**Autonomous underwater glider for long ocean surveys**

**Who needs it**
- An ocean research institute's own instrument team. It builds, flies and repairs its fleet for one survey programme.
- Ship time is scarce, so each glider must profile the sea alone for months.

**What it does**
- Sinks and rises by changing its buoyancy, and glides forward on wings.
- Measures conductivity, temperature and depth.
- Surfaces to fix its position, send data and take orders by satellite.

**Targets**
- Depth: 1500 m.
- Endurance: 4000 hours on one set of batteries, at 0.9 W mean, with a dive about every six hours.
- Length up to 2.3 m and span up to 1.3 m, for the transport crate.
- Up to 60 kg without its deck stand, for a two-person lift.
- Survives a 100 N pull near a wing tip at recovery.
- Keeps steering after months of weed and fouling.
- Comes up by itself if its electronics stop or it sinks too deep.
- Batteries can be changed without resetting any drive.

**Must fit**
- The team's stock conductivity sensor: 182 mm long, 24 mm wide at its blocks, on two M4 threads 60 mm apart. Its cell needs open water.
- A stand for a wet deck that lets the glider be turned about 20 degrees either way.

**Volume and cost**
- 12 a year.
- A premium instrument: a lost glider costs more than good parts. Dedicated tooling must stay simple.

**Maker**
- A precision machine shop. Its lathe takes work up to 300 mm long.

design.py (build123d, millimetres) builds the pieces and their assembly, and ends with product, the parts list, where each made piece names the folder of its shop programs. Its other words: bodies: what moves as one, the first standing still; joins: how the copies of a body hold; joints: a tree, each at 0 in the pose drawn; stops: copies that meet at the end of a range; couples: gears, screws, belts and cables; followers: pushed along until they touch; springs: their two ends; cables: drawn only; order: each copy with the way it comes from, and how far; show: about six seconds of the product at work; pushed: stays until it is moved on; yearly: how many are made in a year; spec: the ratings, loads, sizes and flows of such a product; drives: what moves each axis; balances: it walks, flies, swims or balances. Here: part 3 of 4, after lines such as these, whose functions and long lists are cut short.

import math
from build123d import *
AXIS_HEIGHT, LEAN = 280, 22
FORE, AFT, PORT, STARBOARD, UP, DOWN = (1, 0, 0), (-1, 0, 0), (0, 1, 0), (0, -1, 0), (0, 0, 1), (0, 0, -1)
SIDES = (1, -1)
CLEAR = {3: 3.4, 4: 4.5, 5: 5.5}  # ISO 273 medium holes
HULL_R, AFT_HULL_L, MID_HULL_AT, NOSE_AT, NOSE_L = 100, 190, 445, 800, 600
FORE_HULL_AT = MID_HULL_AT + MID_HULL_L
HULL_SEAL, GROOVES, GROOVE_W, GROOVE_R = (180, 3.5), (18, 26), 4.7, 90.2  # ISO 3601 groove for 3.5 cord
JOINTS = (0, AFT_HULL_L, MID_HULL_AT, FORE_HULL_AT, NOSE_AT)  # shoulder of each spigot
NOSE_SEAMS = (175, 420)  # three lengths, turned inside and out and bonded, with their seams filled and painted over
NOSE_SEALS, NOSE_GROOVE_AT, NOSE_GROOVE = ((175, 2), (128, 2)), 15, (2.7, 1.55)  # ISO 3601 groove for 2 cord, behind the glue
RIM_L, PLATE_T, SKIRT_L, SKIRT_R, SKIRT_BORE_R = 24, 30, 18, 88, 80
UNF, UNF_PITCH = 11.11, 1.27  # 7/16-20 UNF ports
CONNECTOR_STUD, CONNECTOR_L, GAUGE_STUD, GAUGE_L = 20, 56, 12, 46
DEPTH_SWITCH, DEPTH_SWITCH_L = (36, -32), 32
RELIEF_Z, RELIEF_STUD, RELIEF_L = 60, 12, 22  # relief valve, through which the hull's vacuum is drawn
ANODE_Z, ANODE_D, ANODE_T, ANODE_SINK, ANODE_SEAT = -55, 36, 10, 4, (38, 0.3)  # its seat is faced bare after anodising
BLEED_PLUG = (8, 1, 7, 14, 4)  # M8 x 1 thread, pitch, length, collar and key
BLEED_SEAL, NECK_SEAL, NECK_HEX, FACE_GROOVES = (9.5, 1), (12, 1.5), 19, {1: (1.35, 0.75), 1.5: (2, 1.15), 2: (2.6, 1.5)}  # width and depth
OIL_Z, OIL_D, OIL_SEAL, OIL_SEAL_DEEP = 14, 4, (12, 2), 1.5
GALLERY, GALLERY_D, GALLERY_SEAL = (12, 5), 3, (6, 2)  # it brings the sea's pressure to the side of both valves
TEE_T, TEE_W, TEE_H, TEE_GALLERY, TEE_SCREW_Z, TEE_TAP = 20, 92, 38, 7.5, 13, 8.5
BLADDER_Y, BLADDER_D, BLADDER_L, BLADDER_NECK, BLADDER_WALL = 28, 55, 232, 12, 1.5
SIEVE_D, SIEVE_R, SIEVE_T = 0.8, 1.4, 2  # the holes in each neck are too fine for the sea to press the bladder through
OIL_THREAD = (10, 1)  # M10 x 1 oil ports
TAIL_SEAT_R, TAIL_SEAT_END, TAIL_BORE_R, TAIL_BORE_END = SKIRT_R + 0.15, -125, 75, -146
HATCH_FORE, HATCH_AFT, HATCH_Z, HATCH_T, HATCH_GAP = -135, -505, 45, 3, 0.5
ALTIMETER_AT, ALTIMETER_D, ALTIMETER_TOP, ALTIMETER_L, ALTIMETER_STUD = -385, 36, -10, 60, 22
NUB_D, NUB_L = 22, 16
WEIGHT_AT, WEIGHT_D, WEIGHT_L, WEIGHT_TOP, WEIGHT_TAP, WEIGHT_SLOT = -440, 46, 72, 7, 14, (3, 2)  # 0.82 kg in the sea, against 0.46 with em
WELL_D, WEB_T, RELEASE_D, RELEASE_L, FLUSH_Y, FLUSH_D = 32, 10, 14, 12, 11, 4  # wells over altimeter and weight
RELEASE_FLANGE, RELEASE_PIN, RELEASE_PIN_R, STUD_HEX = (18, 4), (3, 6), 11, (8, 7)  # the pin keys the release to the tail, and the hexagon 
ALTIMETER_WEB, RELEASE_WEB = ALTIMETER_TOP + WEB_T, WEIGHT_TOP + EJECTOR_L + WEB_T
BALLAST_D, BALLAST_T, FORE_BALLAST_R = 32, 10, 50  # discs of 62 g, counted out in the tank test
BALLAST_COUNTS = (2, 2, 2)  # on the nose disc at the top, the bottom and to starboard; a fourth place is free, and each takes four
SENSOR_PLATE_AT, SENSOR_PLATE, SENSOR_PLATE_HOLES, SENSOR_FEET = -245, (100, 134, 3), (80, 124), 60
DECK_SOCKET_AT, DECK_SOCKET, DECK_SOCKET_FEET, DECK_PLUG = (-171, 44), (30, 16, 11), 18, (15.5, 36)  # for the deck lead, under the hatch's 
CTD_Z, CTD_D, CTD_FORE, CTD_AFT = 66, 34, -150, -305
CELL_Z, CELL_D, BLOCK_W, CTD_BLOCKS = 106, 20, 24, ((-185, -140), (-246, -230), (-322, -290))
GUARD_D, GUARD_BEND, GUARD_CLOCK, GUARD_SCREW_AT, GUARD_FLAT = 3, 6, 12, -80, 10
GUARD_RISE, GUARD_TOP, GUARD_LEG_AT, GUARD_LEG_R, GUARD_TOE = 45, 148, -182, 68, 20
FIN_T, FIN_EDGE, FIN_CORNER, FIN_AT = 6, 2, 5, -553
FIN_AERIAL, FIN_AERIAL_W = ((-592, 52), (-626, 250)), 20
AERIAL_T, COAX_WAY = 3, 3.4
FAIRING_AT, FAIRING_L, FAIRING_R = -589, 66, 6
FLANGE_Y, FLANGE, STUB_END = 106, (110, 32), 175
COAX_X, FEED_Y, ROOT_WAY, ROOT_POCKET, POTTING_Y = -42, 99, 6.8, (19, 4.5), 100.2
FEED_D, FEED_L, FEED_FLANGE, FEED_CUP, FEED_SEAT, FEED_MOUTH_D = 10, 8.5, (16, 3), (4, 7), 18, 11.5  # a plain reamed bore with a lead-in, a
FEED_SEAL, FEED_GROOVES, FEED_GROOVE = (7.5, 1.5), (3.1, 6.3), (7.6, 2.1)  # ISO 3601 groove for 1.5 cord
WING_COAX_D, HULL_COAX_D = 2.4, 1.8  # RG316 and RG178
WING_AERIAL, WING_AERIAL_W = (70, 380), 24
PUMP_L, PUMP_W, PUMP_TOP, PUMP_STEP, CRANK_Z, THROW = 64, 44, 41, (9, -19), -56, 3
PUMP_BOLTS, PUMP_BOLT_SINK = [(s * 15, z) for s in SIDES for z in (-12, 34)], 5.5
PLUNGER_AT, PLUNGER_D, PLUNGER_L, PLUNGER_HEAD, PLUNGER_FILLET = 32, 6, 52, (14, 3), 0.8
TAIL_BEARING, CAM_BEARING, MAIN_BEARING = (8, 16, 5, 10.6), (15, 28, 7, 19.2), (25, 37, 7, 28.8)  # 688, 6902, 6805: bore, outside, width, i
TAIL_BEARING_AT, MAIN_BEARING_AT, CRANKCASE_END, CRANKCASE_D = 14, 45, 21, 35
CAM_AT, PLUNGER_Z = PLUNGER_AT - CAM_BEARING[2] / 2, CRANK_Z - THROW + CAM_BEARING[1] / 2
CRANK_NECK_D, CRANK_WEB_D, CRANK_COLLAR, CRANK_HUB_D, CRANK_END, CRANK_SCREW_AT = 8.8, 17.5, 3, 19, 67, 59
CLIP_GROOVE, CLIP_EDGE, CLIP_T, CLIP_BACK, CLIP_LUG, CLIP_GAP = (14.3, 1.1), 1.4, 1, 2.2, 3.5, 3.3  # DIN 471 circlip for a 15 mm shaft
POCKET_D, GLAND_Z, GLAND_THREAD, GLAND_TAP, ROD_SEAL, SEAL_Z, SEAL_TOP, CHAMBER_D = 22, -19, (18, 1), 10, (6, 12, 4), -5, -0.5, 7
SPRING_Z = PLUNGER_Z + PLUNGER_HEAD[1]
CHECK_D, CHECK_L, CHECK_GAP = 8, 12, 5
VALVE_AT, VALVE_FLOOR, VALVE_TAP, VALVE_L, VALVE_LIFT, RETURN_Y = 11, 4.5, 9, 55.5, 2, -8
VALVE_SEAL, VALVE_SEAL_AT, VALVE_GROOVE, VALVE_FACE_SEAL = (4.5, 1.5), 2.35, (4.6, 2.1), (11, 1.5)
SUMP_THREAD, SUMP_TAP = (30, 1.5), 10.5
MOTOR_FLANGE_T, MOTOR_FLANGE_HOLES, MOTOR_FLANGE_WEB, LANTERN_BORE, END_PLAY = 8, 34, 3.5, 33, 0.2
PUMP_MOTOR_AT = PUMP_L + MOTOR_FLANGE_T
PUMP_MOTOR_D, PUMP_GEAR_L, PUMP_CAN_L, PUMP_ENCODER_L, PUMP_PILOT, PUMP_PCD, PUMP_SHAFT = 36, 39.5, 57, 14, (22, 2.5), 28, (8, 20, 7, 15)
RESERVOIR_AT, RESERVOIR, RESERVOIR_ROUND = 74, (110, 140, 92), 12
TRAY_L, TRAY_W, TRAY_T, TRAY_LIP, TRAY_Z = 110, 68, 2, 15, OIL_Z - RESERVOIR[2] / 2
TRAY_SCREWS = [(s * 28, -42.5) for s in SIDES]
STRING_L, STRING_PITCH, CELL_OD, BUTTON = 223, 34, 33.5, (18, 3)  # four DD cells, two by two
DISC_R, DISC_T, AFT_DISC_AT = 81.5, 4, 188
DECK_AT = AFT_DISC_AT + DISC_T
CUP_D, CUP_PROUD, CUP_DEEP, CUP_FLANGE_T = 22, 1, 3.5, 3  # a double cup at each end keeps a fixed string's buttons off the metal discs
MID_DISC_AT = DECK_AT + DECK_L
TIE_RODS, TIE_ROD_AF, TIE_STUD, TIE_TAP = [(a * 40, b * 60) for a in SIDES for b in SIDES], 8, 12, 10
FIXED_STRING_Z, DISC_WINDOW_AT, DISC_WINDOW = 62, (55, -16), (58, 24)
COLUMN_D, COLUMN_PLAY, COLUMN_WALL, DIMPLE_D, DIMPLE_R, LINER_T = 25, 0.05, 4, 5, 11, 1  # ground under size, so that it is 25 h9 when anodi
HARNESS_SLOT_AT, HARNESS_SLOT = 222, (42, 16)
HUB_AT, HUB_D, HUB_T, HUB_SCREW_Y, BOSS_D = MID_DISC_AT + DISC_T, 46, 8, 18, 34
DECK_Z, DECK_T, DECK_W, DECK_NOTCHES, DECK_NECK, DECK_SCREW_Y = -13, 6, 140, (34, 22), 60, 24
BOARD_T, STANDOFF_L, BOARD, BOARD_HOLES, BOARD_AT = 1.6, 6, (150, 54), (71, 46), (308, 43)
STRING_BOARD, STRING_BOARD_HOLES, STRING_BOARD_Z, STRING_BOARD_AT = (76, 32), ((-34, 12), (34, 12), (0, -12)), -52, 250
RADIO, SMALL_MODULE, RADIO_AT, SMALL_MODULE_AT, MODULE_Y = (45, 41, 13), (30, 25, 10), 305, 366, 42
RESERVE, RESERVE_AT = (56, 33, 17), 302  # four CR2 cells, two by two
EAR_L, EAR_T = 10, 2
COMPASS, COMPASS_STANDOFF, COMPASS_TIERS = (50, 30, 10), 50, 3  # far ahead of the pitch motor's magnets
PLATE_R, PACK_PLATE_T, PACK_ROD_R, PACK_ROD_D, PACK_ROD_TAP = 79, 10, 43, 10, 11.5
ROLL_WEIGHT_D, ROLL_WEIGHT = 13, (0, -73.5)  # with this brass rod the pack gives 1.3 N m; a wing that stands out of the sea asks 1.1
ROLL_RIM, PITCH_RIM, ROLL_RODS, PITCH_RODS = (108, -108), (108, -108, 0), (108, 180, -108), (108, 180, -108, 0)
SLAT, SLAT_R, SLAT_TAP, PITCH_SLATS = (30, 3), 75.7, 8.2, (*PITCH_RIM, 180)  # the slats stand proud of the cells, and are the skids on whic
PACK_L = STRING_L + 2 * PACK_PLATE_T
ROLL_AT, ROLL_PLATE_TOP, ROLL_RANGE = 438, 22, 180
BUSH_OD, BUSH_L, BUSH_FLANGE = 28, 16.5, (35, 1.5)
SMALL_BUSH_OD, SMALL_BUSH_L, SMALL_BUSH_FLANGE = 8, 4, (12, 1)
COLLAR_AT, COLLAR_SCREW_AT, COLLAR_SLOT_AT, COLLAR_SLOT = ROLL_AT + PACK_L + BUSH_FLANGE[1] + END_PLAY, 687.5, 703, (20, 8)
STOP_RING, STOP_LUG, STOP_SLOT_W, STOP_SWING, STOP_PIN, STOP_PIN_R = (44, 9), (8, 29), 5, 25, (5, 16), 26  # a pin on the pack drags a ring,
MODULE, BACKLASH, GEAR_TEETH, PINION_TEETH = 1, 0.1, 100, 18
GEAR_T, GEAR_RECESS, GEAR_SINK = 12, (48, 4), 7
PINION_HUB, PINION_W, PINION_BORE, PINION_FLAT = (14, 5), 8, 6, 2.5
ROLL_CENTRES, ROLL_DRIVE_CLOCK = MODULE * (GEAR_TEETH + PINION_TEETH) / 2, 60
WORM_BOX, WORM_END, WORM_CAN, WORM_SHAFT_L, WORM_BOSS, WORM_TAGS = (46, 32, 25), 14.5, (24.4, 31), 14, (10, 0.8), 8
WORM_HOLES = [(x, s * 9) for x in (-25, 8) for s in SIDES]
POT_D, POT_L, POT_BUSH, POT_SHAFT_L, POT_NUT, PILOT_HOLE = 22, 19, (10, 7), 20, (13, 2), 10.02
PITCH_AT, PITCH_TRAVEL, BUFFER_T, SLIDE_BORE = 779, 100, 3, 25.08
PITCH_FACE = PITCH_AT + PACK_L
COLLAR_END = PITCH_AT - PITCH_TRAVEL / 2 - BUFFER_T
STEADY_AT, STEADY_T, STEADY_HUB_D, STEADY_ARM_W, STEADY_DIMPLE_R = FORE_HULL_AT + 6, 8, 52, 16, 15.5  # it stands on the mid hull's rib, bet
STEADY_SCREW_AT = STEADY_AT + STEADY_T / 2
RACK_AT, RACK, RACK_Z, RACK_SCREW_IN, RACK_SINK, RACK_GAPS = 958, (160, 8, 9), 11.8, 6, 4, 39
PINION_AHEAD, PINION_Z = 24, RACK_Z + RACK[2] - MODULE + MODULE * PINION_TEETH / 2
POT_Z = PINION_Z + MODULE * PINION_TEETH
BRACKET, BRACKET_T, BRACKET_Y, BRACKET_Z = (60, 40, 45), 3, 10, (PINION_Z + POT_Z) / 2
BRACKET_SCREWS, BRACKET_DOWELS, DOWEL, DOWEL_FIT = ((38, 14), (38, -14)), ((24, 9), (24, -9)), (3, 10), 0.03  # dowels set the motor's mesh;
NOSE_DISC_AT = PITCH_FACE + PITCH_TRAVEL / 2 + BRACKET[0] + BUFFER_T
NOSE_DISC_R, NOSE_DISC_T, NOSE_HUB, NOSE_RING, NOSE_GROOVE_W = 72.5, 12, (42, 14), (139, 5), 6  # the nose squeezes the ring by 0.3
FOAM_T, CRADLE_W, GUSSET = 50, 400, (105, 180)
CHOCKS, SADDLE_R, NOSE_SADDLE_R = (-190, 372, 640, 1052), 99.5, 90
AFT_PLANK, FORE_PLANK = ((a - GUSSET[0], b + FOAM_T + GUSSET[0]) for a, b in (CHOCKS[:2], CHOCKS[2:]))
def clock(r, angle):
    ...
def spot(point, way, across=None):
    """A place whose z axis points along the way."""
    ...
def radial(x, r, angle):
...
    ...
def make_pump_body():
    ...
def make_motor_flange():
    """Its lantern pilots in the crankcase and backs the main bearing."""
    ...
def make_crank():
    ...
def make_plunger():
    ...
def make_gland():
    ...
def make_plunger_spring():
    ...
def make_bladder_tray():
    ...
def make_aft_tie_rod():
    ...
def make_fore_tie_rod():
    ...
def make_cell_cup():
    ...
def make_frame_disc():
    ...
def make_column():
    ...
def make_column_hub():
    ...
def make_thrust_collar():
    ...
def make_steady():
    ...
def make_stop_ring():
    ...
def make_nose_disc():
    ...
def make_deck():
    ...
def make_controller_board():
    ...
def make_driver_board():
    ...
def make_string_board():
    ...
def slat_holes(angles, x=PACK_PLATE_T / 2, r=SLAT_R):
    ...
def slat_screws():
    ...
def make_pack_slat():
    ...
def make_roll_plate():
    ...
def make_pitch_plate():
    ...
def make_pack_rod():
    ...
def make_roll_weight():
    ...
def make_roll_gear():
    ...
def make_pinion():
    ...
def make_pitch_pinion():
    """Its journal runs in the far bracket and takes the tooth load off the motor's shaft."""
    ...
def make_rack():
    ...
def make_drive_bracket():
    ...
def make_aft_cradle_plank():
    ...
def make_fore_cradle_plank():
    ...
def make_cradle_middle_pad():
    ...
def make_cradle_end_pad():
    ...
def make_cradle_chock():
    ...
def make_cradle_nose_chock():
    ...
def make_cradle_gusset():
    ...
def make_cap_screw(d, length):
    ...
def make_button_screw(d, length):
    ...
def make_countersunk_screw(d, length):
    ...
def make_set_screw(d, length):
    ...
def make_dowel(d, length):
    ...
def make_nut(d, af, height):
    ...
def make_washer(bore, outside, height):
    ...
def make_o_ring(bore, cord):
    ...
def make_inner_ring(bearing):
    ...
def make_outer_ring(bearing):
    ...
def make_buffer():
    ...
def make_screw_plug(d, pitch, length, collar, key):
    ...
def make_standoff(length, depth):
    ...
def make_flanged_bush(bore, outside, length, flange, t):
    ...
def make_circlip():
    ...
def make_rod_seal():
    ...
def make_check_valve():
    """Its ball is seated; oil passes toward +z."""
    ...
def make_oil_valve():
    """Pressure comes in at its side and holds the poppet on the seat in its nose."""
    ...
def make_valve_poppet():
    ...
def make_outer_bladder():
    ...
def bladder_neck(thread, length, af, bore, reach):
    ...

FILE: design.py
def make_outer_bladder_neck():
    reach = BLADDER_NECK + 4
    with BuildPart() as neck:
        add(bladder_neck(OIL_THREAD[0], TEE_TAP - 1.5, NECK_HEX, OIL_D, reach))
        face_groove([spot((0, 0, 0), DOWN)], *NECK_SEAL)
        rod(OIL_THREAD[0], reach - SIEVE_T, reach)
        drill([Pos(0, 0, reach), *(Pos(*clock(SIEVE_R, a), reach) for a in range(0, 360, 60))], SIEVE_D, SIEVE_T)
    return neck.part


def make_inner_bladder():
    start = RESERVOIR_AT - PUMP_L
    with BuildPart() as room:
        with BuildSketch(Plane.XY.offset(start + BLADDER_WALL)):
            Ellipse(RESERVOIR[1] / 2 - BLADDER_WALL, RESERVOIR[2] / 2 - BLADDER_WALL)
        extrude(amount=RESERVOIR[0] - 2 * BLADDER_WALL)
        fillet(room.edges().filter_by(GeomType.ELLIPSE), RESERVOIR_ROUND - BLADDER_WALL)
    with BuildPart() as bag:
        with BuildSketch(Plane.XY.offset(start)):
            Ellipse(RESERVOIR[1] / 2, RESERVOIR[2] / 2)
        extrude(amount=RESERVOIR[0])
        fillet(bag.edges().filter_by(GeomType.ELLIPSE), RESERVOIR_ROUND)
        add(room.part, mode=Mode.SUBTRACT)
        rod(SUMP_THREAD[0], 0, start + 5, Mode.SUBTRACT)
    return bag.part


def make_inner_bladder_neck():
    return bladder_neck(SUMP_THREAD[0], 8, 34, 20, RESERVOIR_AT - PUMP_L + 4)


def make_pump_gearbox():
    with BuildPart() as gearbox:
        rod(PUMP_MOTOR_D, -PUMP_GEAR_L, 0)
        chamfer(gearbox.edges().filter_by(GeomType.CIRCLE), 0.4)
        rod(PUMP_PILOT[0], 0, PUMP_PILOT[1])
        drill([Pos(*p) for p in PUMP_MOTOR_SCREWS], 3, 7)
        rod(PUMP_SHAFT[0] + 0.2, -7, 7, Mode.SUBTRACT)
    return gearbox.part


def make_pump_motor():
    end = -PUMP_GEAR_L - PUMP_CAN_L
    with BuildPart() as motor:
        rod(PUMP_MOTOR_D - 0.2, end, -PUMP_GEAR_L)
        fillet(motor.edges().group_by(Axis.Z)[0], 1)
        rod(0.9 * PUMP_MOTOR_D, end - PUMP_ENCODER_L, end)
        with Locations((0, -PUMP_MOTOR_D / 2, end - PUMP_ENCODER_L / 2)):
            Box(15, 8, 5)  # six-way socket
    return motor.part


def flatted_shaft(d, start, end, across, flat):
    with BuildPart() as shaft:
        rod(d, start, end)
        chamfer(shaft.edges().group_by(Axis.Z)[-1], 0.4)
        with Locations((across, 0, end - flat / 2)):
            Box(d, d, flat, mode=Mode.SUBTRACT)
    return shaft.part


def make_pump_shaft():
    return flatted_shaft(PUMP_SHAFT[0], -7, *PUMP_SHAFT[1:])


def make_worm_gearbox():
    with BuildPart() as gearbox:
        with Locations((WORM_END - WORM_BOX[0] / 2, 0, -WORM_BOX[2] / 2)):
            Box(*WORM_BOX)
        fillet(gearbox.edges().filter_by(Axis.Z), 3)
        rod(WORM_BOSS[0], 0, WORM_BOSS[1])
        Hole(PINION_BORE / 2 + 0.05)
        drill([Pos(*p) for p in WORM_HOLES], 3, 5)
    return gearbox.part


def make_worm_motor():
    back = WORM_END - WORM_BOX[0] - WORM_CAN[1]
    with BuildPart() as motor:
        with BuildSketch(Plane.YZ.offset(back)):
            with Locations((0, -WORM_BOX[2] / 2)):
                Circle(WORM_CAN[0] / 2)
        extrude(amount=WORM_CAN[1])
        fillet(motor.faces().sort_by(Axis.X)[0].edges(), 1.5)
        with Locations(Location((back - 1.2, 0, -WORM_BOX[2] / 2), (0, 90, 0))):
            Cylinder(0.2 * WORM_CAN[0], 2.4)  # rear bearing
    return motor.part


def worm_tags():
    """The tips of the motor's two solder tags."""
    return [(WORM_END - WORM_BOX[0] - WORM_CAN[1] - WORM_TAGS, s * 0.33 * WORM_CAN[0], -WORM_BOX[2] / 2) for s in SIDES]


def make_worm_tags():
    with BuildPart() as tags:
        with Locations(*((x + WORM_TAGS / 2, y, z) for x, y, z in worm_tags())):
            Box(WORM_TAGS, 0.5, 2.8)
            Cylinder(0.6, 3, rotation=(90, 0, 0), mode=Mode.SUBTRACT)
    return tags.part


def make_worm_shaft():
    return flatted_shaft(PINION_BORE, -WORM_BOX[2], WORM_SHAFT_L, PINION_BORE / 2 + PINION_FLAT, 11)


def make_potentiometer():
    with BuildPart() as pot:
        rod(POT_D, -POT_L, 0)
        chamfer(pot.edges().filter_by(GeomType.CIRCLE), 0.6)
        rod(POT_BUSH[0], 0, POT_BUSH[1])
        rod(PINION_BORE + 0.1, -8, POT_BUSH[1], Mode.SUBTRACT)
        with Locations((0, 0, -POT_L - 2)):
            Box(9, 4, 4)  # three-way socket
    return pot.part


def make_potentiometer_shaft():
    return flatted_shaft(PINION_BORE, -8, POT_SHAFT_L, PINION_BORE / 2 + PINION_FLAT, 12)


def make_cell_string():
    with BuildPart() as string:
        Box(STRING_PITCH, 6, STRING_L, align=(Align.CENTER, Align.CENTER, Align.MIN))  # the sleeve between the cells
        with GridLocations(STRING_PITCH, 0, 2, 1):
            rod(CELL_OD, 0, STRING_L)
            rod(BUTTON[0], -BUTTON[1], STRING_L + BUTTON[1])
    return string.part


def make_module(size):
    with BuildPart() as module:
        with BuildSketch():
            RectangleRounded(*size[:2], 2)
        extrude(amount=size[2])
        with BuildSketch():
            SlotOverall(size[0] + 2 * EAR_L, EAR_L)
        extrude(amount=EAR_T)
        drill([Pos(x, y, EAR_T) for x, y in ears(size)], CLEAR[3], EAR_T)
    return module.part


def make_grommet(slot, top):
    with BuildPart() as liner:
        with BuildSketch(Plane.XY.offset(top)):
            SlotOverall(slot[0] + 0.2, slot[1] + 0.2)
            SlotOverall(slot[0] - 2 * LINER_T, slot[1] - 2 * LINER_T, mode=Mode.SUBTRACT)
        extrude(amount=-top)
        drill(on_face(slot[0], [(0, 0)]), COLUMN_D - 2 * COLUMN_WALL, 2 * slot[0])
    return liner.part


def make_connector():
    """With its plug mated."""
    with BuildPart() as connector:
        revolve(upright_section((0, -CONNECTOR_STUD), (UNF / 2, -CONNECTOR_STUD), (UNF / 2, 0), (7.75, 0), (7.75, 28), (7, 28), (7, 29), (7.75, 29), (7.75, 44), (4, CONNECTOR_L), (0, CONNECTOR_L)))
        hexagon(19, 0, 8)
    return connector.part


def make_pressure_gauge():
    with BuildPart() as gauge:
        rod(UNF, -GAUGE_STUD, 0)
        hexagon(22, 0, 8)
        rod(21, 8, GAUGE_L)
        rod(3, -GAUGE_STUD, 0, Mode.SUBTRACT)
    return gauge.part


def make_depth_switch():
    with BuildPart() as switch:
        rod(UNF, -GAUGE_STUD, 0)
        hexagon(19, 0, 8)
        rod(18, 8, DEPTH_SWITCH_L)
        rod(3, -GAUGE_STUD, 0, Mode.SUBTRACT)
    return switch.part

def make_anode():
    with BuildPart() as anode:
        rod(ANODE_D, 0, ANODE_T)
        with Locations((0, 0, ANODE_T)):
            CounterBoreHole(CLEAR[5] / 2, 5, ANODE_SINK)
    return anode.part


def make_relief_valve():
    with BuildPart() as valve:
        rod(UNF, -RELIEF_STUD, 0)
        hexagon(19, 0, 8)
        rod(16, 8, RELIEF_L)
        rod(5, -RELIEF_STUD, 0, Mode.SUBTRACT)
        rod(6, RELIEF_L - 6, RELIEF_L, Mode.SUBTRACT)  # takes the vacuum pump's fitting
    return valve.part


def make_deck_socket():
    """With its shorting plug mated."""
    with BuildPart() as socket:
        with BuildSketch():
            RectangleRounded(*DECK_SOCKET[:2], 3)
        extrude(amount=DECK_SOCKET[2])
        rod(DECK_PLUG[0], 0, DECK_PLUG[1])
        fillet(socket.edges().group_by(Axis.Z)[-1], 3)
        drill([spot((s * DECK_SOCKET_FEET / 2, 0, 0), DOWN) for s in SIDES], 4, 10.5)
    return socket.part


def make_feedthrough():
    """The sea presses its flange on the hull. The aerial's lead is soldered into its cup, and a pigtail leaves its barrel."""
    r = FEED_D / 2 - 0.02
    with BuildPart() as feed:
        revolve(upright_section((0, -FEED_L), (r - 0.4, -FEED_L), (r, 0.4 - FEED_L), *grooved(r, [-z for z in reversed(FEED_GROOVES)], *FEED_GROOVE), (r, 0), (0, 0)))
        rod(FEED_FLANGE[0], 0, FEED_FLANGE[1])
        rod(FEED_CUP[0], 0, FEED_CUP[1])
    return feed.part


def make_root_potting():
    """It fills the root's pocket and way, round the soldered joint and the lead."""
    with BuildPart() as potting:
        rod(ROOT_POCKET[0], POTTING_Y - FEED_Y, ROOT_POCKET[1])
        rod(ROOT_WAY, ROOT_POCKET[1], STUB_END - FEED_Y)
        for d, end in (FEED_FLANGE, FEED_CUP, (WING_COAX_D, STUB_END - FEED_Y)):
            rod(d, 0, end, Mode.SUBTRACT)
    return potting.part


def make_wing_aerial():
    with BuildPart() as aerial:
        extrude(slot_between(*wing_aerial_line(), WING_AERIAL_W), amount=AERIAL_T / 2, both=True)
    return aerial.part


def make_fin_aerial():
    with BuildPart() as aerial:
        extrude(Plane.XZ * slot_between(*FIN_AERIAL, FIN_AERIAL_W), amount=AERIAL_T / 2, both=True)
    return aerial.part


def make_altimeter():
    with BuildPart() as altimeter:
        rod(ALTIMETER_D, -ALTIMETER_L, 0)
        rod(NUB_D, -ALTIMETER_L - NUB_L, -ALTIMETER_L)
        fillet(altimeter.edges().group_by(Axis.Z)[0], 3)
        rod(12, 0, ALTIMETER_STUD)
    return altimeter.part


def make_release():
    """Current flows through the sea from the bare wire to the cage round it, and eats the wire away. The stud insulates the weight; its hexagon slides in the cage and takes the torque, so the wire only pulls."""
    weight, (flange, t), (pin, pin_l) = WEIGHT_TOP - RELEASE_WEB, RELEASE_FLANGE, RELEASE_PIN
    with BuildPart() as release:
        rod(RELEASE_D, weight + 1, RELEASE_L)
        rod(flange, 0, t)
        extrude(slot_between((0, 0), (RELEASE_PIN_R, 0), 2 * pin), amount=t, dir=UP)
        with Locations((RELEASE_PIN_R, 0)):
            rod(pin, -pin_l, 0)
        hexagon(STUD_HEX[0] + 0.2, -WEB_T, weight + WEB_T, Mode.SUBTRACT)
        drill([spot((0, RELEASE_D / 2, -WEB_T - 4), PORT)], 6, RELEASE_D)
        rod(1, weight, -WEB_T)
        hexagon(STUD_HEX[0], weight, STUD_HEX[1])
        rod(6, weight - WEIGHT_TAP + 2, weight)
    return release.part


def make_ctd_body():
    floor = HATCH_Z + SENSOR_PLATE[2]
    with BuildPart() as body:
        with BuildSketch(Plane.YZ.offset(CTD_AFT)):
            with Locations((0, CTD_Z)):
                Circle(CTD_D / 2)
                Rectangle(BLOCK_W - 4, CTD_Z - floor, align=(Align.CENTER, Align.MAX))
        extrude(amount=CTD_FORE - CTD_AFT)
        for aft, fore in CTD_BLOCKS:
            with BuildSketch(Plane.YZ.offset(aft)):
                with Locations((0, (CTD_Z + CELL_Z) / 2 + 5)):
                    SlotCenterToCenter(CELL_Z - CTD_Z - 10, BLOCK_W, rotation=90)
            extrude(amount=fore - aft)
        drill(on_face(CTD_BLOCKS[0][0], [(0, CELL_Z)]), CELL_D, CTD_BLOCKS[0][0] - CTD_BLOCKS[2][1])
        drill(on_face(CTD_BLOCKS[0][1], [(0, CELL_Z)]), 7, CTD_BLOCKS[0][1] - CTD_BLOCKS[2][0])  # the water's way
        drill([spot((SENSOR_PLATE_AT + x, y, floor), DOWN) for x, y in SENSOR_SCREWS], 4, 10.5)
        drill(GUARD_LEGS, GUARD_D + 0.1, HULL_R - GUARD_LEG_R, HULL_R - GUARD_LEG_R - 12)  # sockets for the guards
    return body.part


def make_ctd_cell():
    with BuildPart() as cell:
        with BuildSketch(Plane.YZ.offset(CTD_BLOCKS[2][1])):
            with Locations((0, CELL_Z)):
                Circle(CELL_D / 2)
                Circle(3.5, mode=Mode.SUBTRACT)
        extrude(amount=CTD_BLOCKS[0][0] - CTD_BLOCKS[2][1])
    return cell.part


# Where the copies go, in the glider's frame

GLIDER = Pos(0, 0, AXIS_HEIGHT) * Rot(LEAN, 0, 0)


def station(*xs):
    return [Pos(x, 0, 0) for x in xs]


def on_axis(x, z=0, way=FORE):
    return on_face(x, [(0, z)], way)


def plates(x):
    """The two plates of a pack face each other."""
    return [Pos(x + PACK_PLATE_T, 0, 0) * Rot(0, 0, 180), Pos(x + PACK_L - PACK_PLATE_T, 0, 0)]


def on_wings(*places):
    return [wing * place for wing in WINGS for place in places]


def meshed(place, gear_angle):
    """The pinion's place turned so that its teeth fall between the roll gear's, with its set screw outward."""
    pitch = 360 / PINION_TEETH
    turn = gear_angle + (180 + pitch / 2 + gear_angle * GEAR_TEETH / PINION_TEETH) % pitch
    return spot(place.position, FORE, (0, *clock(1, 90 - turn)))


HULL_SCREW_PLACES = [place for x in JOINTS for place in hull_screws(x)]
HULL_SEALS = [spot((x + u, 0, 0), FORE) for x in JOINTS for u in GROOVES]
NOSE_SEAL_PLACES = [spot((NOSE_AT + seam - NOSE_GROOVE_AT, 0, 0), FORE) for seam in NOSE_SEAMS]
BALLAST_STACKS = on_face(NOSE_DISC_AT + NOSE_DISC_T, FORE_BALLAST[:3])
BALLAST_TOPS = [stack * Pos(0, 0, count * BALLAST_T) for stack, count in zip(BALLAST_STACKS, BALLAST_COUNTS)]
PANELS = on_wings(Pos(0, STUB_END, 0))
SENSOR_PLATE_PLACE = Pos(SENSOR_PLATE_AT, 0, HATCH_Z)
SENSOR_PLATE_SCREW_PLACES = [SENSOR_PLATE_PLACE * Pos(x, y, SENSOR_PLATE[2]) for x, y in SENSOR_PLATE_SCREWS]
SENSOR_SCREW_PLACES = [SENSOR_PLATE_PLACE * spot((x, y, 0), DOWN) for x, y in SENSOR_SCREWS + DECK_SOCKET_SCREWS]
DECK_SOCKET_PLACE = Pos(*DECK_SOCKET_AT, HATCH_Z + SENSOR_PLATE[2])
FAIRINGS = [spot((FAIRING_AT, s * FIN_T / 2, HATCH_Z), (0, s, 0), FORE) for s in SIDES]
CRANK_AXIS = Pos(0, 0, CRANK_Z)
PUMP_MOTOR = spot((PUMP_MOTOR_AT, 0, CRANK_Z), AFT, DOWN)
ROLL_PINIONS = [meshed(ROLL_MOTOR, 90 + ROLL_DRIVE_CLOCK), meshed(ROLL_POT, 90 - ROLL_DRIVE_CLOCK)]
PITCH_MOTOR = spot((PITCH_FACE + PINION_AHEAD, BRACKET_Y + BRACKET_T, PINION_Z), STARBOARD, AFT)
PITCH_POT = spot((PITCH_FACE + PINION_AHEAD, -BRACKET_Y - BRACKET_T, POT_Z), PORT, FORE)
POT_TURN = (math.sin(math.pi / PINION_TEETH), 0, math.cos(math.pi / PINION_TEETH))
PINIONS = [ROLL_PINIONS[0] * Pos(0, 0, DISC_T + 1), ROLL_PINIONS[1] * Pos(0, 0, POT_BUSH[1] + 0.5),
           spot(PITCH_MOTOR.position + (0, -BRACKET_T - 1, 0), STARBOARD, UP), spot(PITCH_POT.position + (0, POT_SHAFT_L + 1, 0), STARBOARD, POT_TURN)]
WORM_SHAFTS = [ROLL_PINIONS[0], spot(PITCH_MOTOR.position, STARBOARD, UP)]
POT_SHAFTS = [ROLL_PINIONS[1], spot(PITCH_POT.position, PORT, POT_TURN)]
PINION_SCREWS = [pinion * spot((PINION_FLAT + 4, 0, PINION_HUB[1] / 2), FORE) for pinion in PINIONS]
WORM_SCREWS = [motor * Pos(x, y, t) for motor, t in ((ROLL_MOTOR, DISC_T), (PITCH_MOTOR, BRACKET_T)) for x, y in WORM_HOLES]
BRACKETS = [Pos(PITCH_FACE, s * BRACKET_Y, BRACKET_Z) * Rot(90 - 90 * s, 0, 0) for s in SIDES]
STRINGS = [Pos(x, 0, 0) * place for x, places in ((DECK_AT + CUP_PROUD, FIXED_STRINGS), (ROLL_AT + PACK_PLATE_T, ROLL_STRINGS), (PITCH_AT + PACK_PLATE_T, PITCH_STRINGS)) for place in places]
ROLL_ROD_POINTS, PITCH_ROD_POINTS = ([clock(PACK_ROD_R, a) for a in rods] for rods in (ROLL_RODS, PITCH_RODS))
PACK_SCREWS = [*on_face(ROLL_AT, [ROLL_WEIGHT], AFT), *on_face(ROLL_AT + PACK_L, [*ROLL_ROD_POINTS, ROLL_WEIGHT]), *on_face(PITCH_AT, PITCH_ROD_POINTS, AFT), *on_face(PITCH_FACE, PITCH_ROD_POINTS)]
CUPS = [spot((x, 0, s * FIXED_STRING_Z), way, (0, s * way[0], 0)) for x, way in ((DECK_AT + CUP_PROUD, FORE), (MID_DISC_AT - CUP_PROUD, AFT)) for s in SIDES]
CUP_SCREW_PLACES = on_face(AFT_DISC_AT - CUP_FLANGE_T, CUP_SCREWS, AFT) + on_face(HUB_AT + CUP_FLANGE_T, CUP_SCREWS)
SLATS = slat_holes(ROLL_RIM, ROLL_AT + PACK_L / 2) + slat_holes(PITCH_SLATS, PITCH_AT + PACK_L / 2)
SLAT_SCREWS = [slat * screw for slat in SLATS for screw in slat_screws()]
ROLL_BOARD, PITCH_BOARD = (spot((x + PACK_L + STANDOFF_L, 0, STRING_BOARD_Z), FORE) for x in (ROLL_AT, PITCH_AT))
STANDOFFS = DECK_STANDOFFS + [board * Pos(x, y, -STANDOFF_L) for board in (ROLL_BOARD, PITCH_BOARD) for x, y in STRING_BOARD_HOLES]
BOARD_SCREW_PLACES = lower(STANDOFFS, -STANDOFF_L - BOARD_T)
COMPASS_POSTS = [place for k in range(COMPASS_TIERS) for place in on_face(NOSE_DISC_AT + NOSE_DISC_T + k * COMPASS_STANDOFF, COMPASS_FEET)]
COMPASS_PLACE = spot((NOSE_DISC_AT + NOSE_DISC_T + COMPASS_TIERS * COMPASS_STANDOFF, 0, 0), FORE)
MODULE_SCREWS = lower(MODULE_FEET + [COMPASS_PLACE * Pos(*p) for p in ears(COMPASS)], -EAR_T)
DECK_SCREW_PLACES = on_face(AFT_DISC_AT, DECK_SCREWS, AFT) + on_face(HUB_AT, DECK_SCREWS)
GUSSETS = [Pos(x, s * (CRADLE_W - FOAM_T) / 2, z) * Rot(0, 0, turn)
           for x, z, turn in ((CHOCKS[0], 2 * FOAM_T, 180), (CHOCKS[1] + FOAM_T, 2 * FOAM_T, 0), (CHOCKS[3] + FOAM_T, FOAM_T, 0)) for s in SIDES]


def fit(shape, places):
    return [GLIDER * place * shape for place in places]


if __name__ == "__main__":
    pad, saddle, gusset = make_cradle_end_pad(), make_cradle_chock(), make_cradle_gusset()
    assembly = Compound(children=[
        Pos(AFT_PLANK[0], 0, 0) * make_aft_cradle_plank(),  # Aft cradle plank-1
        Pos(FORE_PLANK[0], 0, 0) * make_fore_cradle_plank(),  # Fore cradle plank-1
        Pos(CHOCKS[0] + FOAM_T, 0, FOAM_T) * make_cradle_middle_pad(),  # Cradle middle pad-1
        *[Pos(x, 0, FOAM_T) * pad for x in (AFT_PLANK[0], CHOCKS[1] + FOAM_T)],  # Cradle end pad
        *[Pos(x, 0, AXIS_HEIGHT) * saddle for x in CHOCKS[:3]],  # Cradle chock
        Pos(CHOCKS[3], 0, AXIS_HEIGHT) * make_cradle_nose_chock(),  # Cradle nose chock-1
        *[place * gusset for place in GUSSETS],  # Cradle gusset

        GLIDER * make_bulkhead(),  # Bulkhead-1
        GLIDER * make_aft_hull(),  # Aft hull-1
        *fit(make_wing_hull(), station(AFT_HULL_L)),  # Wing hull
        *fit(make_mid_hull(), station(MID_HULL_AT)),  # Mid hull
        *fit(make_fore_hull(), station(FORE_HULL_AT)),  # Fore hull
        *fit(make_nose(), station(NOSE_AT)),  # Nose
        *fit(make_nose_middle(), station(NOSE_AT)),  # Nose middle
        *fit(make_nose_tip(), station(NOSE_AT)),  # Nose tip
        *fit(make_o_ring(*NOSE_SEALS[0]), NOSE_SEAL_PLACES[:1]),  # Nose middle O-ring
        *fit(make_o_ring(*NOSE_SEALS[1]), NOSE_SEAL_PLACES[1:]),  # Nose tip O-ring
        *fit(make_o_ring(*HULL_SEAL), HULL_SEALS),  # Hull O-ring
        *fit(make_countersunk_screw(4, 12), HULL_SCREW_PLACES),  # Hull screw
        *fit(make_connector(), on_face(-PLATE_T, CONNECTORS, AFT)),  # Wet connector
        *fit(make_pressure_gauge(), on_face(0, [GAUGE])),  # Pressure sensor
        *fit(make_depth_switch(), on_face(0, [DEPTH_SWITCH])),  # Depth switch
        *fit(make_relief_valve(), on_axis(-PLATE_T, RELIEF_Z, AFT)),  # Relief valve
        *fit(make_anode(), on_axis(ANODE_SEAT[1] - PLATE_T, ANODE_Z, AFT)),  # Anode
        *fit(make_cap_screw(5, 16), on_axis(ANODE_SEAT[1] - PLATE_T - ANODE_T + ANODE_SINK, ANODE_Z, AFT)),  # Anode screw

        *fit(make_wing_root(), WINGS),  # Wing root
        *fit(make_wing_skin(), PANELS),  # Wing skin
        *fit(make_mirrored_wing_skin(), PANELS),  # Mirrored wing skin
        *fit(make_wing_aerial(), PANELS),  # Wing aerial
        *fit(make_feedthrough(), on_wings(FEED)),  # Coaxial feedthrough
        *fit(make_o_ring(*FEED_SEAL), on_wings(*FEED_SEALS)),  # Feedthrough O-ring
        *fit(make_root_potting(), on_wings(FEED)),  # Root potting
        *fit(make_countersunk_screw(5, 16), on_wings(*ROOT_SCREWS)),  # Wing root screw

        GLIDER * make_tail(),  # Tail-1
        *fit(make_countersunk_screw(5, 20), TAIL_SCREW_PLACES),  # Tail screw
        GLIDER * make_keel_float(),  # Keel float-1
        GLIDER * make_aft_float(),  # Aft float-1
        *fit(make_ring_float(), station(TAIL_SEAT_END)),  # Ring float
        GLIDER * make_top_hatch(),  # Top hatch-1
        *fit(make_bottom_hatch(), [Rot(180, 0, 0)]),  # Bottom hatch
        *fit(make_countersunk_screw(4, 12), HATCH_SCREW_PLACES),  # Hatch screw
        GLIDER * make_port_fin_skin(),  # Port fin skin-1
        GLIDER * make_starboard_fin_skin(),  # Starboard fin skin-1
        GLIDER * make_fin_aerial(),  # Fin aerial-1
        *fit(make_fin_fairing(), FAIRINGS),  # Fin fairing
        *fit(make_cap_screw(4, 35), FIN_BOLT_PLACES),  # Fin bolt
        *fit(make_sensor_plate(), [SENSOR_PLATE_PLACE]),  # Sensor plate
        GLIDER * make_ctd_body(),  # CTD body-1
        GLIDER * make_ctd_cell(),  # CTD cell-1
        *fit(make_deck_socket(), [DECK_SOCKET_PLACE]),  # Deck socket
        *fit(make_button_screw(4, 12), SENSOR_SCREW_PLACES + SENSOR_PLATE_SCREW_PLACES),  # Sensor screw
        *fit(make_sensor_guard(), GUARD_FEET),  # Sensor guard
        *fit(make_button_screw(3, 10), lower(GUARD_FEET, -0.4 * GUARD_D)),  # Guard screw
        *fit(make_altimeter(), [Pos(ALTIMETER_AT, 0, ALTIMETER_TOP)]),  # Altimeter
        *fit(make_nut(12, 18, 6), [Pos(ALTIMETER_AT, 0, ALTIMETER_WEB)]),  # Altimeter nut
        *fit(make_drop_weight(), [Pos(WEIGHT_AT, 0, WEIGHT_TOP)]),  # Drop weight
        *fit(make_ejector_spring(), [Pos(WEIGHT_AT, 0, WEIGHT_TOP)]),  # Ejector spring
        *fit(make_release(), [Pos(WEIGHT_AT, 0, RELEASE_WEB)]),  # Burn-wire release
        *fit(make_ballast_disc(), [stack * Pos(0, 0, k * BALLAST_T) for stack, count in zip(BALLAST_STACKS, BALLAST_COUNTS) for k in range(count)]),  # Ballast disc
        *fit(make_cap_screw(5, 30), BALLAST_TOPS),  # Fore ballast screw, thread lock

        GLIDER * make_oil_tee(),  # Oil tee-1
        *fit(make_cap_screw(5, 30), on_face(TEE_FACE, TEE_SCREWS, AFT)),  # Oil tee screw
        *fit(make_o_ring(*BLEED_SEAL), in_groove([spot(BLEED_PORT.position, PORT)], BLEED_SEAL[1])),  # Bleed plug seal
        *fit(make_screw_plug(*BLEED_PLUG), [BLEED_PORT]),  # Bleed plug
        *fit(make_outer_bladder(), on_face(TEE_FACE, BLADDERS, AFT)),  # Outer bladder
        *fit(make_outer_bladder_neck(), on_face(TEE_FACE, BLADDERS, AFT)),  # Outer bladder neck
        *fit(make_o_ring(*NECK_SEAL), in_groove(on_face(TEE_FACE, BLADDERS), NECK_SEAL[1])),  # Bladder neck O-ring
        *fit(make_o_ring(*OIL_SEAL), on_axis(OIL_SEAL_DEEP / 2, OIL_Z) + on_axis(-PLATE_T - OIL_SEAL_DEEP / 2, OIL_Z)),  # Oil port O-ring
        *fit(make_o_ring(*GALLERY_SEAL), on_face(OIL_SEAL_DEEP / 2, [GALLERY])),  # Gallery O-ring
        GLIDER * make_pump_body(),  # Pump body-1
        *fit(make_cap_screw(5, 70), on_face(PUMP_L - PUMP_BOLT_SINK, PUMP_BOLTS)),  # Pump bolt
        *fit(make_check_valve(), on_axis(PLUNGER_AT - CHECK_GAP, OIL_Z, AFT) + on_axis(PLUNGER_AT + CHECK_GAP + CHECK_L, OIL_Z, AFT)),  # Check valve
        *fit(make_oil_valve(), [RETURN_VALVE]),  # Return valve
        *fit(make_valve_poppet(), [RETURN_VALVE]),  # Return valve poppet
        *fit(make_oil_valve(), [PRIMING_VALVE]),  # Priming valve
        *fit(make_valve_poppet(), [PRIMING_VALVE]),  # Priming valve poppet
        *fit(make_o_ring(*VALVE_SEAL), lower([RETURN_VALVE, PRIMING_VALVE], -VALVE_SEAL_AT)),  # Valve nose O-ring
        *fit(make_o_ring(*VALVE_FACE_SEAL), in_groove([spot((x, PUMP_W / 2, GALLERY[1]), STARBOARD) for x in (VALVE_AT, PLUNGER_AT)], VALVE_FACE_SEAL[1])),  # Valve face O-ring
        *fit(make_rod_seal(), [Pos(PLUNGER_AT, 0, SEAL_Z)]),  # Plunger seal
        *fit(make_gland(), [Pos(PLUNGER_AT, 0, GLAND_Z)]),  # Gland
        *fit(make_plunger_spring(), [Pos(PLUNGER_AT, 0, SPRING_Z)]),  # Plunger spring
        *fit(make_plunger(), [Pos(PLUNGER_AT, 0, PLUNGER_Z)]),  # Plunger
        *fit(make_crank(), [CRANK_AXIS]),  # Crank
        *fit(make_set_screw(4, 6), [CRANK_AXIS * radial(CRANK_SCREW_AT, PUMP_SHAFT[2] - PUMP_SHAFT[0] / 2 + 6, 180)]),  # Crank set screw, thread lock
        *fit(make_inner_ring(TAIL_BEARING), on_axis(TAIL_BEARING_AT, CRANK_Z)),  # Tail bearing inner ring
        *fit(make_outer_ring(TAIL_BEARING), on_axis(TAIL_BEARING_AT, CRANK_Z)),  # Tail bearing outer ring
        *fit(make_inner_ring(CAM_BEARING), on_axis(CAM_AT, CRANK_Z - THROW)),  # Cam bearing inner ring
        *fit(make_outer_ring(CAM_BEARING), on_axis(CAM_AT, CRANK_Z - THROW)),  # Cam bearing outer ring
        *fit(make_circlip(), on_axis(CAM_AT - CLIP_GROOVE[1], CRANK_Z - THROW)),  # Cam circlip
        *fit(make_inner_ring(MAIN_BEARING), on_axis(MAIN_BEARING_AT, CRANK_Z)),  # Main bearing inner ring
        *fit(make_outer_ring(MAIN_BEARING), on_axis(MAIN_BEARING_AT, CRANK_Z)),  # Main bearing outer ring
        *fit(make_motor_flange(), [Pos(PUMP_L, 0, CRANK_Z)]),  # Motor flange
        *fit(make_cap_screw(4, 16), [CRANK_AXIS * place for place in on_face(PUMP_MOTOR_AT, MOTOR_FLANGE_SCREWS)]),  # Motor flange screw, thread lock
        *fit(make_pump_gearbox(), [PUMP_MOTOR]),  # Pump gearbox
        *fit(make_pump_motor(), [PUMP_MOTOR]),  # Pump motor
        *fit(make_pump_shaft(), [PUMP_MOTOR]),  # Pump motor shaft
        *fit(make_cap_screw(3, 8), [PUMP_MOTOR * Pos(x, y, MOTOR_FLANGE_WEB) for x, y in PUMP_MOTOR_SCREWS]),  # Pump motor screw, thread lock
        *fit(make_inner_bladder(), on_axis(PUMP_L, OIL_Z)),  # Inner bladder
        *fit(make_inner_bladder_neck(), on_axis(PUMP_L, OIL_Z)),  # Inner bladder neck
        *fit(make_bladder_tray(), [Pos(AFT_DISC_AT, 0, TRAY_Z)]),  # Bladder tray
        *fit(make_button_screw(4, 6), on_face(AFT_DISC_AT - TRAY_T, TRAY_SCREWS, AFT)),  # Tray screw, thread lock

        *fit(make_aft_tie_rod(), on_face(0, TIE_RODS)),  # Aft tie rod
        *fit(make_fore_tie_rod(), on_face(DECK_AT, TIE_RODS)),  # Fore tie rod
        *fit(make_frame_disc(), station(AFT_DISC_AT, MID_DISC_AT)),  # Frame disc
        *fit(make_cell_cup(), CUPS),  # Cell cup
        *fit(make_button_screw(3, 8), CUP_SCREW_PLACES),  # Cup screw, thread lock
        *fit(make_cap_screw(5, 12), on_face(HUB_AT, TIE_RODS)),  # Tie rod screw, thread lock
        *fit(make_column(), station(AFT_DISC_AT)),  # Column
        *fit(make_grommet(HARNESS_SLOT, COLUMN_D / 2 + 1), station(HARNESS_SLOT_AT)),  # Harness grommet
        *fit(make_grommet(COLLAR_SLOT, BOSS_D / 2 + 1), station(COLLAR_SLOT_AT)),  # Collar grommet
        *fit(make_column_hub(), station(HUB_AT)),  # Column hub
        *fit(make_cap_screw(4, 10), on_face(MID_DISC_AT, HUB_SCREWS, AFT)),  # Hub screw
        *fit(make_set_screw(4, 12), [radial(DIMPLES[0], DIMPLE_R + 12, 0)]),  # Hub set screw, thread lock
        *fit(make_thrust_collar(), station(COLLAR_AT)),  # Thrust collar
        *fit(make_set_screw(4, 12), [radial(DIMPLES[1], DIMPLE_R + 12, 0)]),  # Collar set screw, thread lock
        *fit(make_stop_ring(), station(COLLAR_SCREW_AT)),  # Stop ring
        *fit(make_dowel(*STOP_PIN), on_face(ROLL_AT + PACK_L - PACK_PLATE_T, [(STOP_PIN_R, 0)])),  # Stop pin
        *fit(make_steady(), station(STEADY_AT)),  # Steady

        *fit(make_set_screw(4, 10), [radial(STEADY_SCREW_AT, STEADY_DIMPLE_R + 10, 0)]),  # Steady set screw
        *fit(make_washer(COLUMN_D + 0.5, BOSS_D, BUFFER_T), on_axis(COLLAR_END)),  # Aft buffer
        *fit(make_nose_disc(), station(NOSE_DISC_AT)),  # Nose disc
        *fit(make_set_screw(4, 10), [radial(DIMPLES[2], DIMPLE_R + 10, 0)]),  # Nose disc set screw
        *fit(make_o_ring(*NOSE_RING), on_axis(NOSE_DISC_AT + NOSE_DISC_T / 2)),  # Nose disc cushion ring
        *fit(make_buffer(), on_face(NOSE_DISC_AT, FORE_BUFFERS)),  # Fore buffer
        *fit(make_deck(), [Pos(DECK_AT, 0, DECK_Z)]),  # Deck
        *fit(make_cap_screw(3, 12), DECK_SCREW_PLACES),  # Deck screw
        *fit(make_controller_board(), [CONTROLLER]),  # Controller board
        *fit(make_driver_board(), [DRIVER]),  # Driver board
        *fit(make_string_board(), [DECK_BOARD, ROLL_BOARD, PITCH_BOARD]),  # String board
        *fit(make_standoff(STANDOFF_L, 4.5), STANDOFFS),  # Board standoff
        *fit(make_cap_screw(3, 5), BOARD_SCREW_PLACES),  # Board screw
        *fit(make_module(RADIO), [MODULE_PLACES["modem"]]),  # Satellite modem
        *fit(make_module(RADIO), [MODULE_PLACES["beacon"]]),  # Beacon
        *fit(make_module(SMALL_MODULE), [MODULE_PLACES["receiver"]]),  # Position receiver
        *fit(make_module(SMALL_MODULE), [MODULE_PLACES["relay"]]),  # Aerial relay
        *fit(make_module(COMPASS), [COMPASS_PLACE]),  # Compass
        *fit(make_standoff(COMPASS_STANDOFF, 7), COMPASS_POSTS),  # Compass standoff
        *fit(make_cap_screw(3, 8), MODULE_SCREWS),  # Module screw
        *fit(make_module(SMALL_MODULE), [MODULE_PLACES["desiccant"]]),  # Desiccant
        *fit(make_module(RESERVE), [MODULE_PLACES["reserve"]]),  # Reserve battery

        *fit(make_cell_string(), STRINGS),  # Battery string
        *fit(make_roll_plate(), plates(ROLL_AT)),  # Roll pack plate
        *fit(make_pitch_plate(), plates(PITCH_AT)),  # Pitch pack plate
        *fit(make_pack_slat(), SLATS),  # Pack slat
        *fit(make_countersunk_screw(3, 10), SLAT_SCREWS),  # Slat screw
        *fit(make_pack_rod(), on_face(ROLL_AT + PACK_PLATE_T, ROLL_ROD_POINTS) + on_face(PITCH_AT + PACK_PLATE_T, PITCH_ROD_POINTS)),  # Pack rod
        *fit(make_roll_weight(), on_face(ROLL_AT + PACK_PLATE_T, [ROLL_WEIGHT])),  # Roll weight
        *fit(make_button_screw(4, 20), PACK_SCREWS),  # Pack screw, thread lock
        *fit(make_flanged_bush(COLUMN_D, BUSH_OD, BUSH_L, *BUSH_FLANGE), on_axis(ROLL_AT, way=AFT) + on_axis(ROLL_AT + PACK_L)),  # Roll bush
        *fit(make_roll_gear(), station(ROLL_AT - GEAR_T)),  # Roll gear
        *fit(make_cap_screw(4, 25), on_face(ROLL_AT - GEAR_T + GEAR_SINK, ROLL_ROD_POINTS, AFT)),  # Gear screw, thread lock
        *fit(make_worm_gearbox(), [ROLL_MOTOR]),  # Roll gearbox
        *fit(make_worm_motor(), [ROLL_MOTOR]),  # Roll motor
        *fit(make_worm_tags(), [ROLL_MOTOR]),  # Roll motor tags
        *fit(make_worm_shaft(), WORM_SHAFTS[:1]),  # Roll motor shaft
        *fit(make_worm_gearbox(), [PITCH_MOTOR]),  # Pitch gearbox
        *fit(make_worm_motor(), [PITCH_MOTOR]),  # Pitch motor
        *fit(make_worm_tags(), [PITCH_MOTOR]),  # Pitch motor tags
        *fit(make_worm_shaft(), WORM_SHAFTS[1:]),  # Pitch motor shaft
        *fit(make_cap_screw(3, 8), WORM_SCREWS[:4]),  # Roll motor screw
        *fit(make_cap_screw(3, 6), WORM_SCREWS[4:]),  # Pitch motor screw
        *fit(make_potentiometer(), [ROLL_POT, PITCH_POT]),  # Potentiometer
        *fit(make_potentiometer_shaft(), POT_SHAFTS),  # Potentiometer shaft
        *fit(make_nut(POT_BUSH[0], *POT_NUT), [ROLL_POT * Pos(0, 0, DISC_T), PITCH_POT * Pos(0, 0, BRACKET_T)]),  # Potentiometer nut
        *fit(make_pinion(), PINIONS[:2] + PINIONS[3:]),  # Pinion
        *fit(make_pitch_pinion(), PINIONS[2:3]),  # Pitch pinion
        *fit(make_flanged_bush(PINION_BORE, SMALL_BUSH_OD, SMALL_BUSH_L, *SMALL_BUSH_FLANGE), [spot((PITCH_FACE + PINION_AHEAD, -BRACKET_Y, PINION_Z), PORT)]),  # Pinion bush
        *fit(make_set_screw(3, 4), PINION_SCREWS),  # Pinion set screw, thread lock
        *fit(make_rack(), [Pos(RACK_AT, 0, RACK_Z)]),  # Rack
        *fit(make_cap_screw(3, 8), [Pos(x, 0, RACK_Z + RACK[2] - RACK_SINK) for x in RACK_SCREWS]),  # Rack screw, thread lock
        *fit(make_drive_bracket(), BRACKETS),  # Drive bracket
        *fit(make_dowel(*DOWEL), on_face(PITCH_FACE + BRACKET_T, PITCH_DOWELS, AFT)),  # Bracket dowel
        *fit(make_cap_screw(4, 12), on_face(PITCH_FACE + BRACKET_T, PITCH_BRACKET_HOLES)),  # Bracket screw
    ])


# The product

ORANGE, STAINLESS = "#e8321a paint", "stainless steel 316"
ALUMINIUM, ACETAL, LAMINATE = "aluminium 6061-T6", "acetal (POM)", "phenolic laminate"
BANK = (-45, 5)  # no hinge: on deck the hull only lies in its saddles, and turns there until a wing tip nears the deck; at sea it banks 90 degrees each way


def point(*xyz):
    return [round(v, 3) for v in (GLIDER * Pos(*xyz)).position]


def heading(way):
    return [round(v, 6) for v in (Rot(LEAN, 0, 0) * Pos(*way)).position]


def axis_of(place):
    return tuple(place.z_axis.direction)


def copies(name, first=1, last=None):
    return [f"{name}-{k}" for k in range(first, (last or first) + 1)]


def ones(*names):
    return [f"{name}-1" for name in names]


def rings(bearing):
    return ones(f"{bearing} bearing inner ring", f"{bearing} bearing outer ring")


def made(name, material, finish, **more):
    return {name: {"folder": name.lower().replace(" ", "_"), "material": material, "finish": finish, **more}}


def bought(name, what, material, finish, grams=None, *threads):
    return {name: {"bought": what, "material": material, "finish": finish, **({"grams": grams} if grams else {}), **({"threads": list(threads)} if threads else {})}}


def standard(material, finish, sizes):
    return {name: {"bought": size, "material": material, "finish": finish} for name, size in sizes.items()}


def thread(male, d, pitch, place, start, end):
    return {"male": male, "d": d, "pitch": pitch, **{key: [round(v, 3) for v in (place * Pos(0, 0, z)).position] for key, z in (("from", start), ("to", end))}}


def worm_unit(axis, rpm, torque):
    unit = f"worm gear motor 12 V {rpm} rpm, {torque} N m, 46 x 32, shaft 6 mm"
    return {**bought(f"{axis} gearbox", unit, "zinc alloy", "zinc alloy", 95, *(thread(False, 3, 0.5, Pos(*p), 0, -5) for p in WORM_HOLES)),
            **bought(f"{axis} motor", unit, "nickel steel", "nickel", 52), **bought(f"{axis} motor tags", unit, "brass", "brass", 0.22),
            **bought(f"{axis} motor shaft", unit, "steel C45", "steel", 8.6)}


def oil_valve(name):
    return {**bought(name, VALVE_UNIT, "steel and copper", "black plastic", 98, thread(True, *OIL_THREAD, Pos(0, 0, PUMP_W / 2 - VALVE_FLOOR), 0, -7)),
            **bought(f"{name} poppet", VALVE_UNIT, "stainless steel 430", "stainless steel", 4)}


def put(names, way, travel=60):
    return {"put": [names] if isinstance(names, str) else names, "from": heading(way), "travel": travel}


def each(name, places, first=1, travel=40):
    """One step for each screw, along its own axis."""
    return [put(f"{name}-{first + k}", axis_of(place), travel) for k, place in enumerate(places)]


def lay(names, way=UP, travel=250):
    return {"put": names, "from": list(way), "travel": travel}


def first(*names):
    return {"put": list(names)}


def group(name, *steps):
    return {"group": name, "steps": list(steps)}


def names_in(steps):
    return [name for step in steps for name in (names_in(step["steps"]) if "group" in step else step["put"]) if name[0] != "@"]


def hinge(name, on, place, **more):
    return {"name": name, "type": "hinge", "on": on, "moves": name, "at": point(*place.position), "axis": heading(axis_of(place)), **more}


def slide(name, on, place, travel):
    return {**hinge(name, on, place, range=travel), "type": "slide"}


def wing_steps(k):
    """The aerial's lead is threaded through the root and soldered to the feedthrough on the bench, and the joint is potted. The pigtail goes in first, and is taped along the hull's wall."""
    out, face = axis_of(WINGS[k - 1] * spot((0, 0, 0), PORT)), axis_of(WINGS[k - 1])
    inward = tuple(-v for v in out)
    return (group(f"wing {k}", first(f"Wing root-{k}"), put(f"Coaxial feedthrough-{k}", inward), {"put": [f"Root potting-{k}"], "in_place": "poured"}, put(copies("Feedthrough O-ring", 2 * k - 1, 2 * k), inward),
                  put(f"Mirrored wing skin-{k}", tuple(-v for v in face)), put(f"Wing aerial-{k}", face), put(f"Wing skin-{k}", face)),
            put(f"@wing {k}", out), put(copies("Wing root screw", 4 * k - 3, 4 * k), out, 30))


def hull_steps(k, name, *fitted):
    """The section, with the O-rings of its spigot and what is fitted to it, slides over the frame from ahead of the compass."""
    return (group(f"hull {k}", first(name), put(copies("Hull O-ring", 2 * k + 3, 2 * k + 4), FORE), *fitted), put(f"@hull {k}", FORE, FRAME_END - JOINTS[k]),
            *each("Hull screw", HULL_SCREW_PLACES[3 * k:3 * k + 3], 3 * k + 1))


def sealed(name, parts, rings, way, travel=60):
    """A fitting takes its O-rings, and then goes in from that side."""
    return group(name, first(*parts), *(put(ring, tuple(-v for v in way)) for ring in rings)), put(f"@{name}", way, travel)


def cell_steps():
    """The strings go into the mounted packs from the side, and the slats over them; they are changed the same way."""
    return (*(put(f"Battery string-{3 + k}", (0, *clock(1, angle)), 100) for k, angle in enumerate(ROLL_WAYS + PITCH_WAYS)), *each("Pack slat", SLATS), *each("Slat screw", SLAT_SCREWS))


def ballast_steps(k, screw):
    way, before = axis_of(BALLAST_STACKS[k]), sum(BALLAST_COUNTS[:k])
    return (*(put(disc, way) for disc in copies("Ballast disc", before + 1, before + BALLAST_COUNTS[k])), put(screw, way))


FRAME_END = COMPASS_PLACE.position.X + 2 * COMPASS[2]
PUMP_UNIT = "planetary gear motor 36 mm, 12 V, 110 rpm, 1.5 N m, encoder"
VALVE_UNIT = "solenoid poppet valve cartridge M10x1, nose 7 mm with 0.6 mm orifice, normally closed, 210 bar on its side port, 12 V 8 W"
POT_UNIT = "ten-turn wirewound potentiometer 22 mm, 10k, shaft 6 mm"
CTD_UNIT = "conductivity and temperature sensor, 2000 m, 12 V 0.15 W"
OUTER_BLADDER, INNER_BLADDER = "oil bladder 450 cm3, filled, M10x1 neck with O-ring groove and sieve", "oil bladder 950 cm3, drawn down, M30x1.5 neck with O-ring and strainer"
PIECES = {
    **{k: v for name in ("Aft cradle plank", "Fore cradle plank", "Cradle middle pad", "Cradle end pad", "Cradle chock", "Cradle nose chock", "Cradle gusset")
       for k, v in made(name, "foam", "#f4f0f2 foam").items()},
    **made("Bulkhead", ALUMINIUM, "#8f9aa3 anodised aluminium"), **made("Aft hull", ALUMINIUM, ORANGE), **made("Mid hull", ALUMINIUM, ORANGE), **made("Fore hull", ALUMINIUM, ORANGE),
    **made("Nose", ALUMINIUM, ORANGE), **made("Nose middle", ALUMINIUM, ORANGE), **made("Nose tip", ALUMINIUM, ORANGE),
    **made("Wing hull", "aluminium 7075-T6", ORANGE), **made("Wing root", ALUMINIUM, "black anodised"),
    **made("Wing skin", LAMINATE, ORANGE), **made("Mirrored wing skin", LAMINATE, ORANGE), **made("Port fin skin", LAMINATE, ORANGE), **made("Starboard fin skin", LAMINATE, ORANGE),
    **made("Fin fairing", "ASA", "#a82814 plastic"), **made("Tail", "PP", "#d8d2b8 plastic"), **made("Top hatch", "PETG", "#c4b48c plastic"), **made("Bottom hatch", "PETG", "#c4b48c plastic"),
    **made("Sensor plate", ACETAL, "black plastic"), **made("Sensor guard", STAINLESS, "stainless steel"), **made("Oil tee", ALUMINIUM, "anodised aluminium"), **made("Ballast disc", STAINLESS, "stainless steel"),
    **made("Keel float", "foam", "yellow foam"), **made("Aft float", "foam", "yellow foam"), **made("Ring float", "foam", "yellow foam"),
    **made("Drop weight", STAINLESS, "stainless steel"), **made("Ejector spring", "stainless steel 304", "stainless steel"),
    **made("Pump body", "aluminium 7075-T6", "aluminium", threads=[thread(False, *GLAND_THREAD, Pos(PLUNGER_AT, 0, GLAND_Z), 0, GLAND_TAP)]),
    **made("Motor flange", ALUMINIUM, "aluminium"), **made("Crank", "stainless steel 303", "stainless steel"), **made("Plunger", "stainless steel 420", "stainless steel"),
    **made("Gland", "phosphor bronze", "bronze", threads=[thread(True, *GLAND_THREAD, Pos(), 2, GLAND_TAP - 1.5)]), **made("Plunger spring", "spring steel", "steel"),
    **made("Bladder tray", "aluminium 5052-H32", "aluminium"), **made("Frame disc", ALUMINIUM, "aluminium"),
    **made("Aft tie rod", ALUMINIUM, "aluminium", threads=[thread(True, 5, 0.8, Pos(), -1.5, -TIE_STUD), thread(False, 5, 0.8, Pos(0, 0, AFT_DISC_AT), 0, -TIE_TAP)]),
    **made("Fore tie rod", ALUMINIUM, "aluminium", threads=[thread(True, 5, 0.8, Pos(), -1.5, -TIE_STUD)]),
    **made("Column", ALUMINIUM, "dark grey anodised aluminium"), **made("Column hub", ALUMINIUM, "aluminium"), **made("Thrust collar", ALUMINIUM, "aluminium"),
    **made("Nose disc", ACETAL, "white plastic"), **made("Deck", ACETAL, "white plastic"), **made("Roll pack plate", ACETAL, "white plastic"), **made("Pitch pack plate", ACETAL, "white plastic"),
    **made("Cell cup", ACETAL, "white plastic"), **made("Stop ring", ACETAL, "black plastic"), **made("Steady", ACETAL, "white plastic"), **made("Pack slat", ACETAL, "white plastic"),
    **made("Pack rod", ALUMINIUM, "aluminium"), **made("Roll weight", "brass C360", "brass"), **made("Pitch pinion", "brass C360", "brass"),
    **made("Roll gear", ACETAL, "black plastic"), **made("Pinion", "brass C360", "brass"), **made("Rack", "stainless steel 303", "stainless steel"),
    **made("Drive bracket", ALUMINIUM, "aluminium"), **made("Controller board", "FR4", "green"), **made("Driver board", "FR4", "green"), **made("String board", "FR4", "green"),
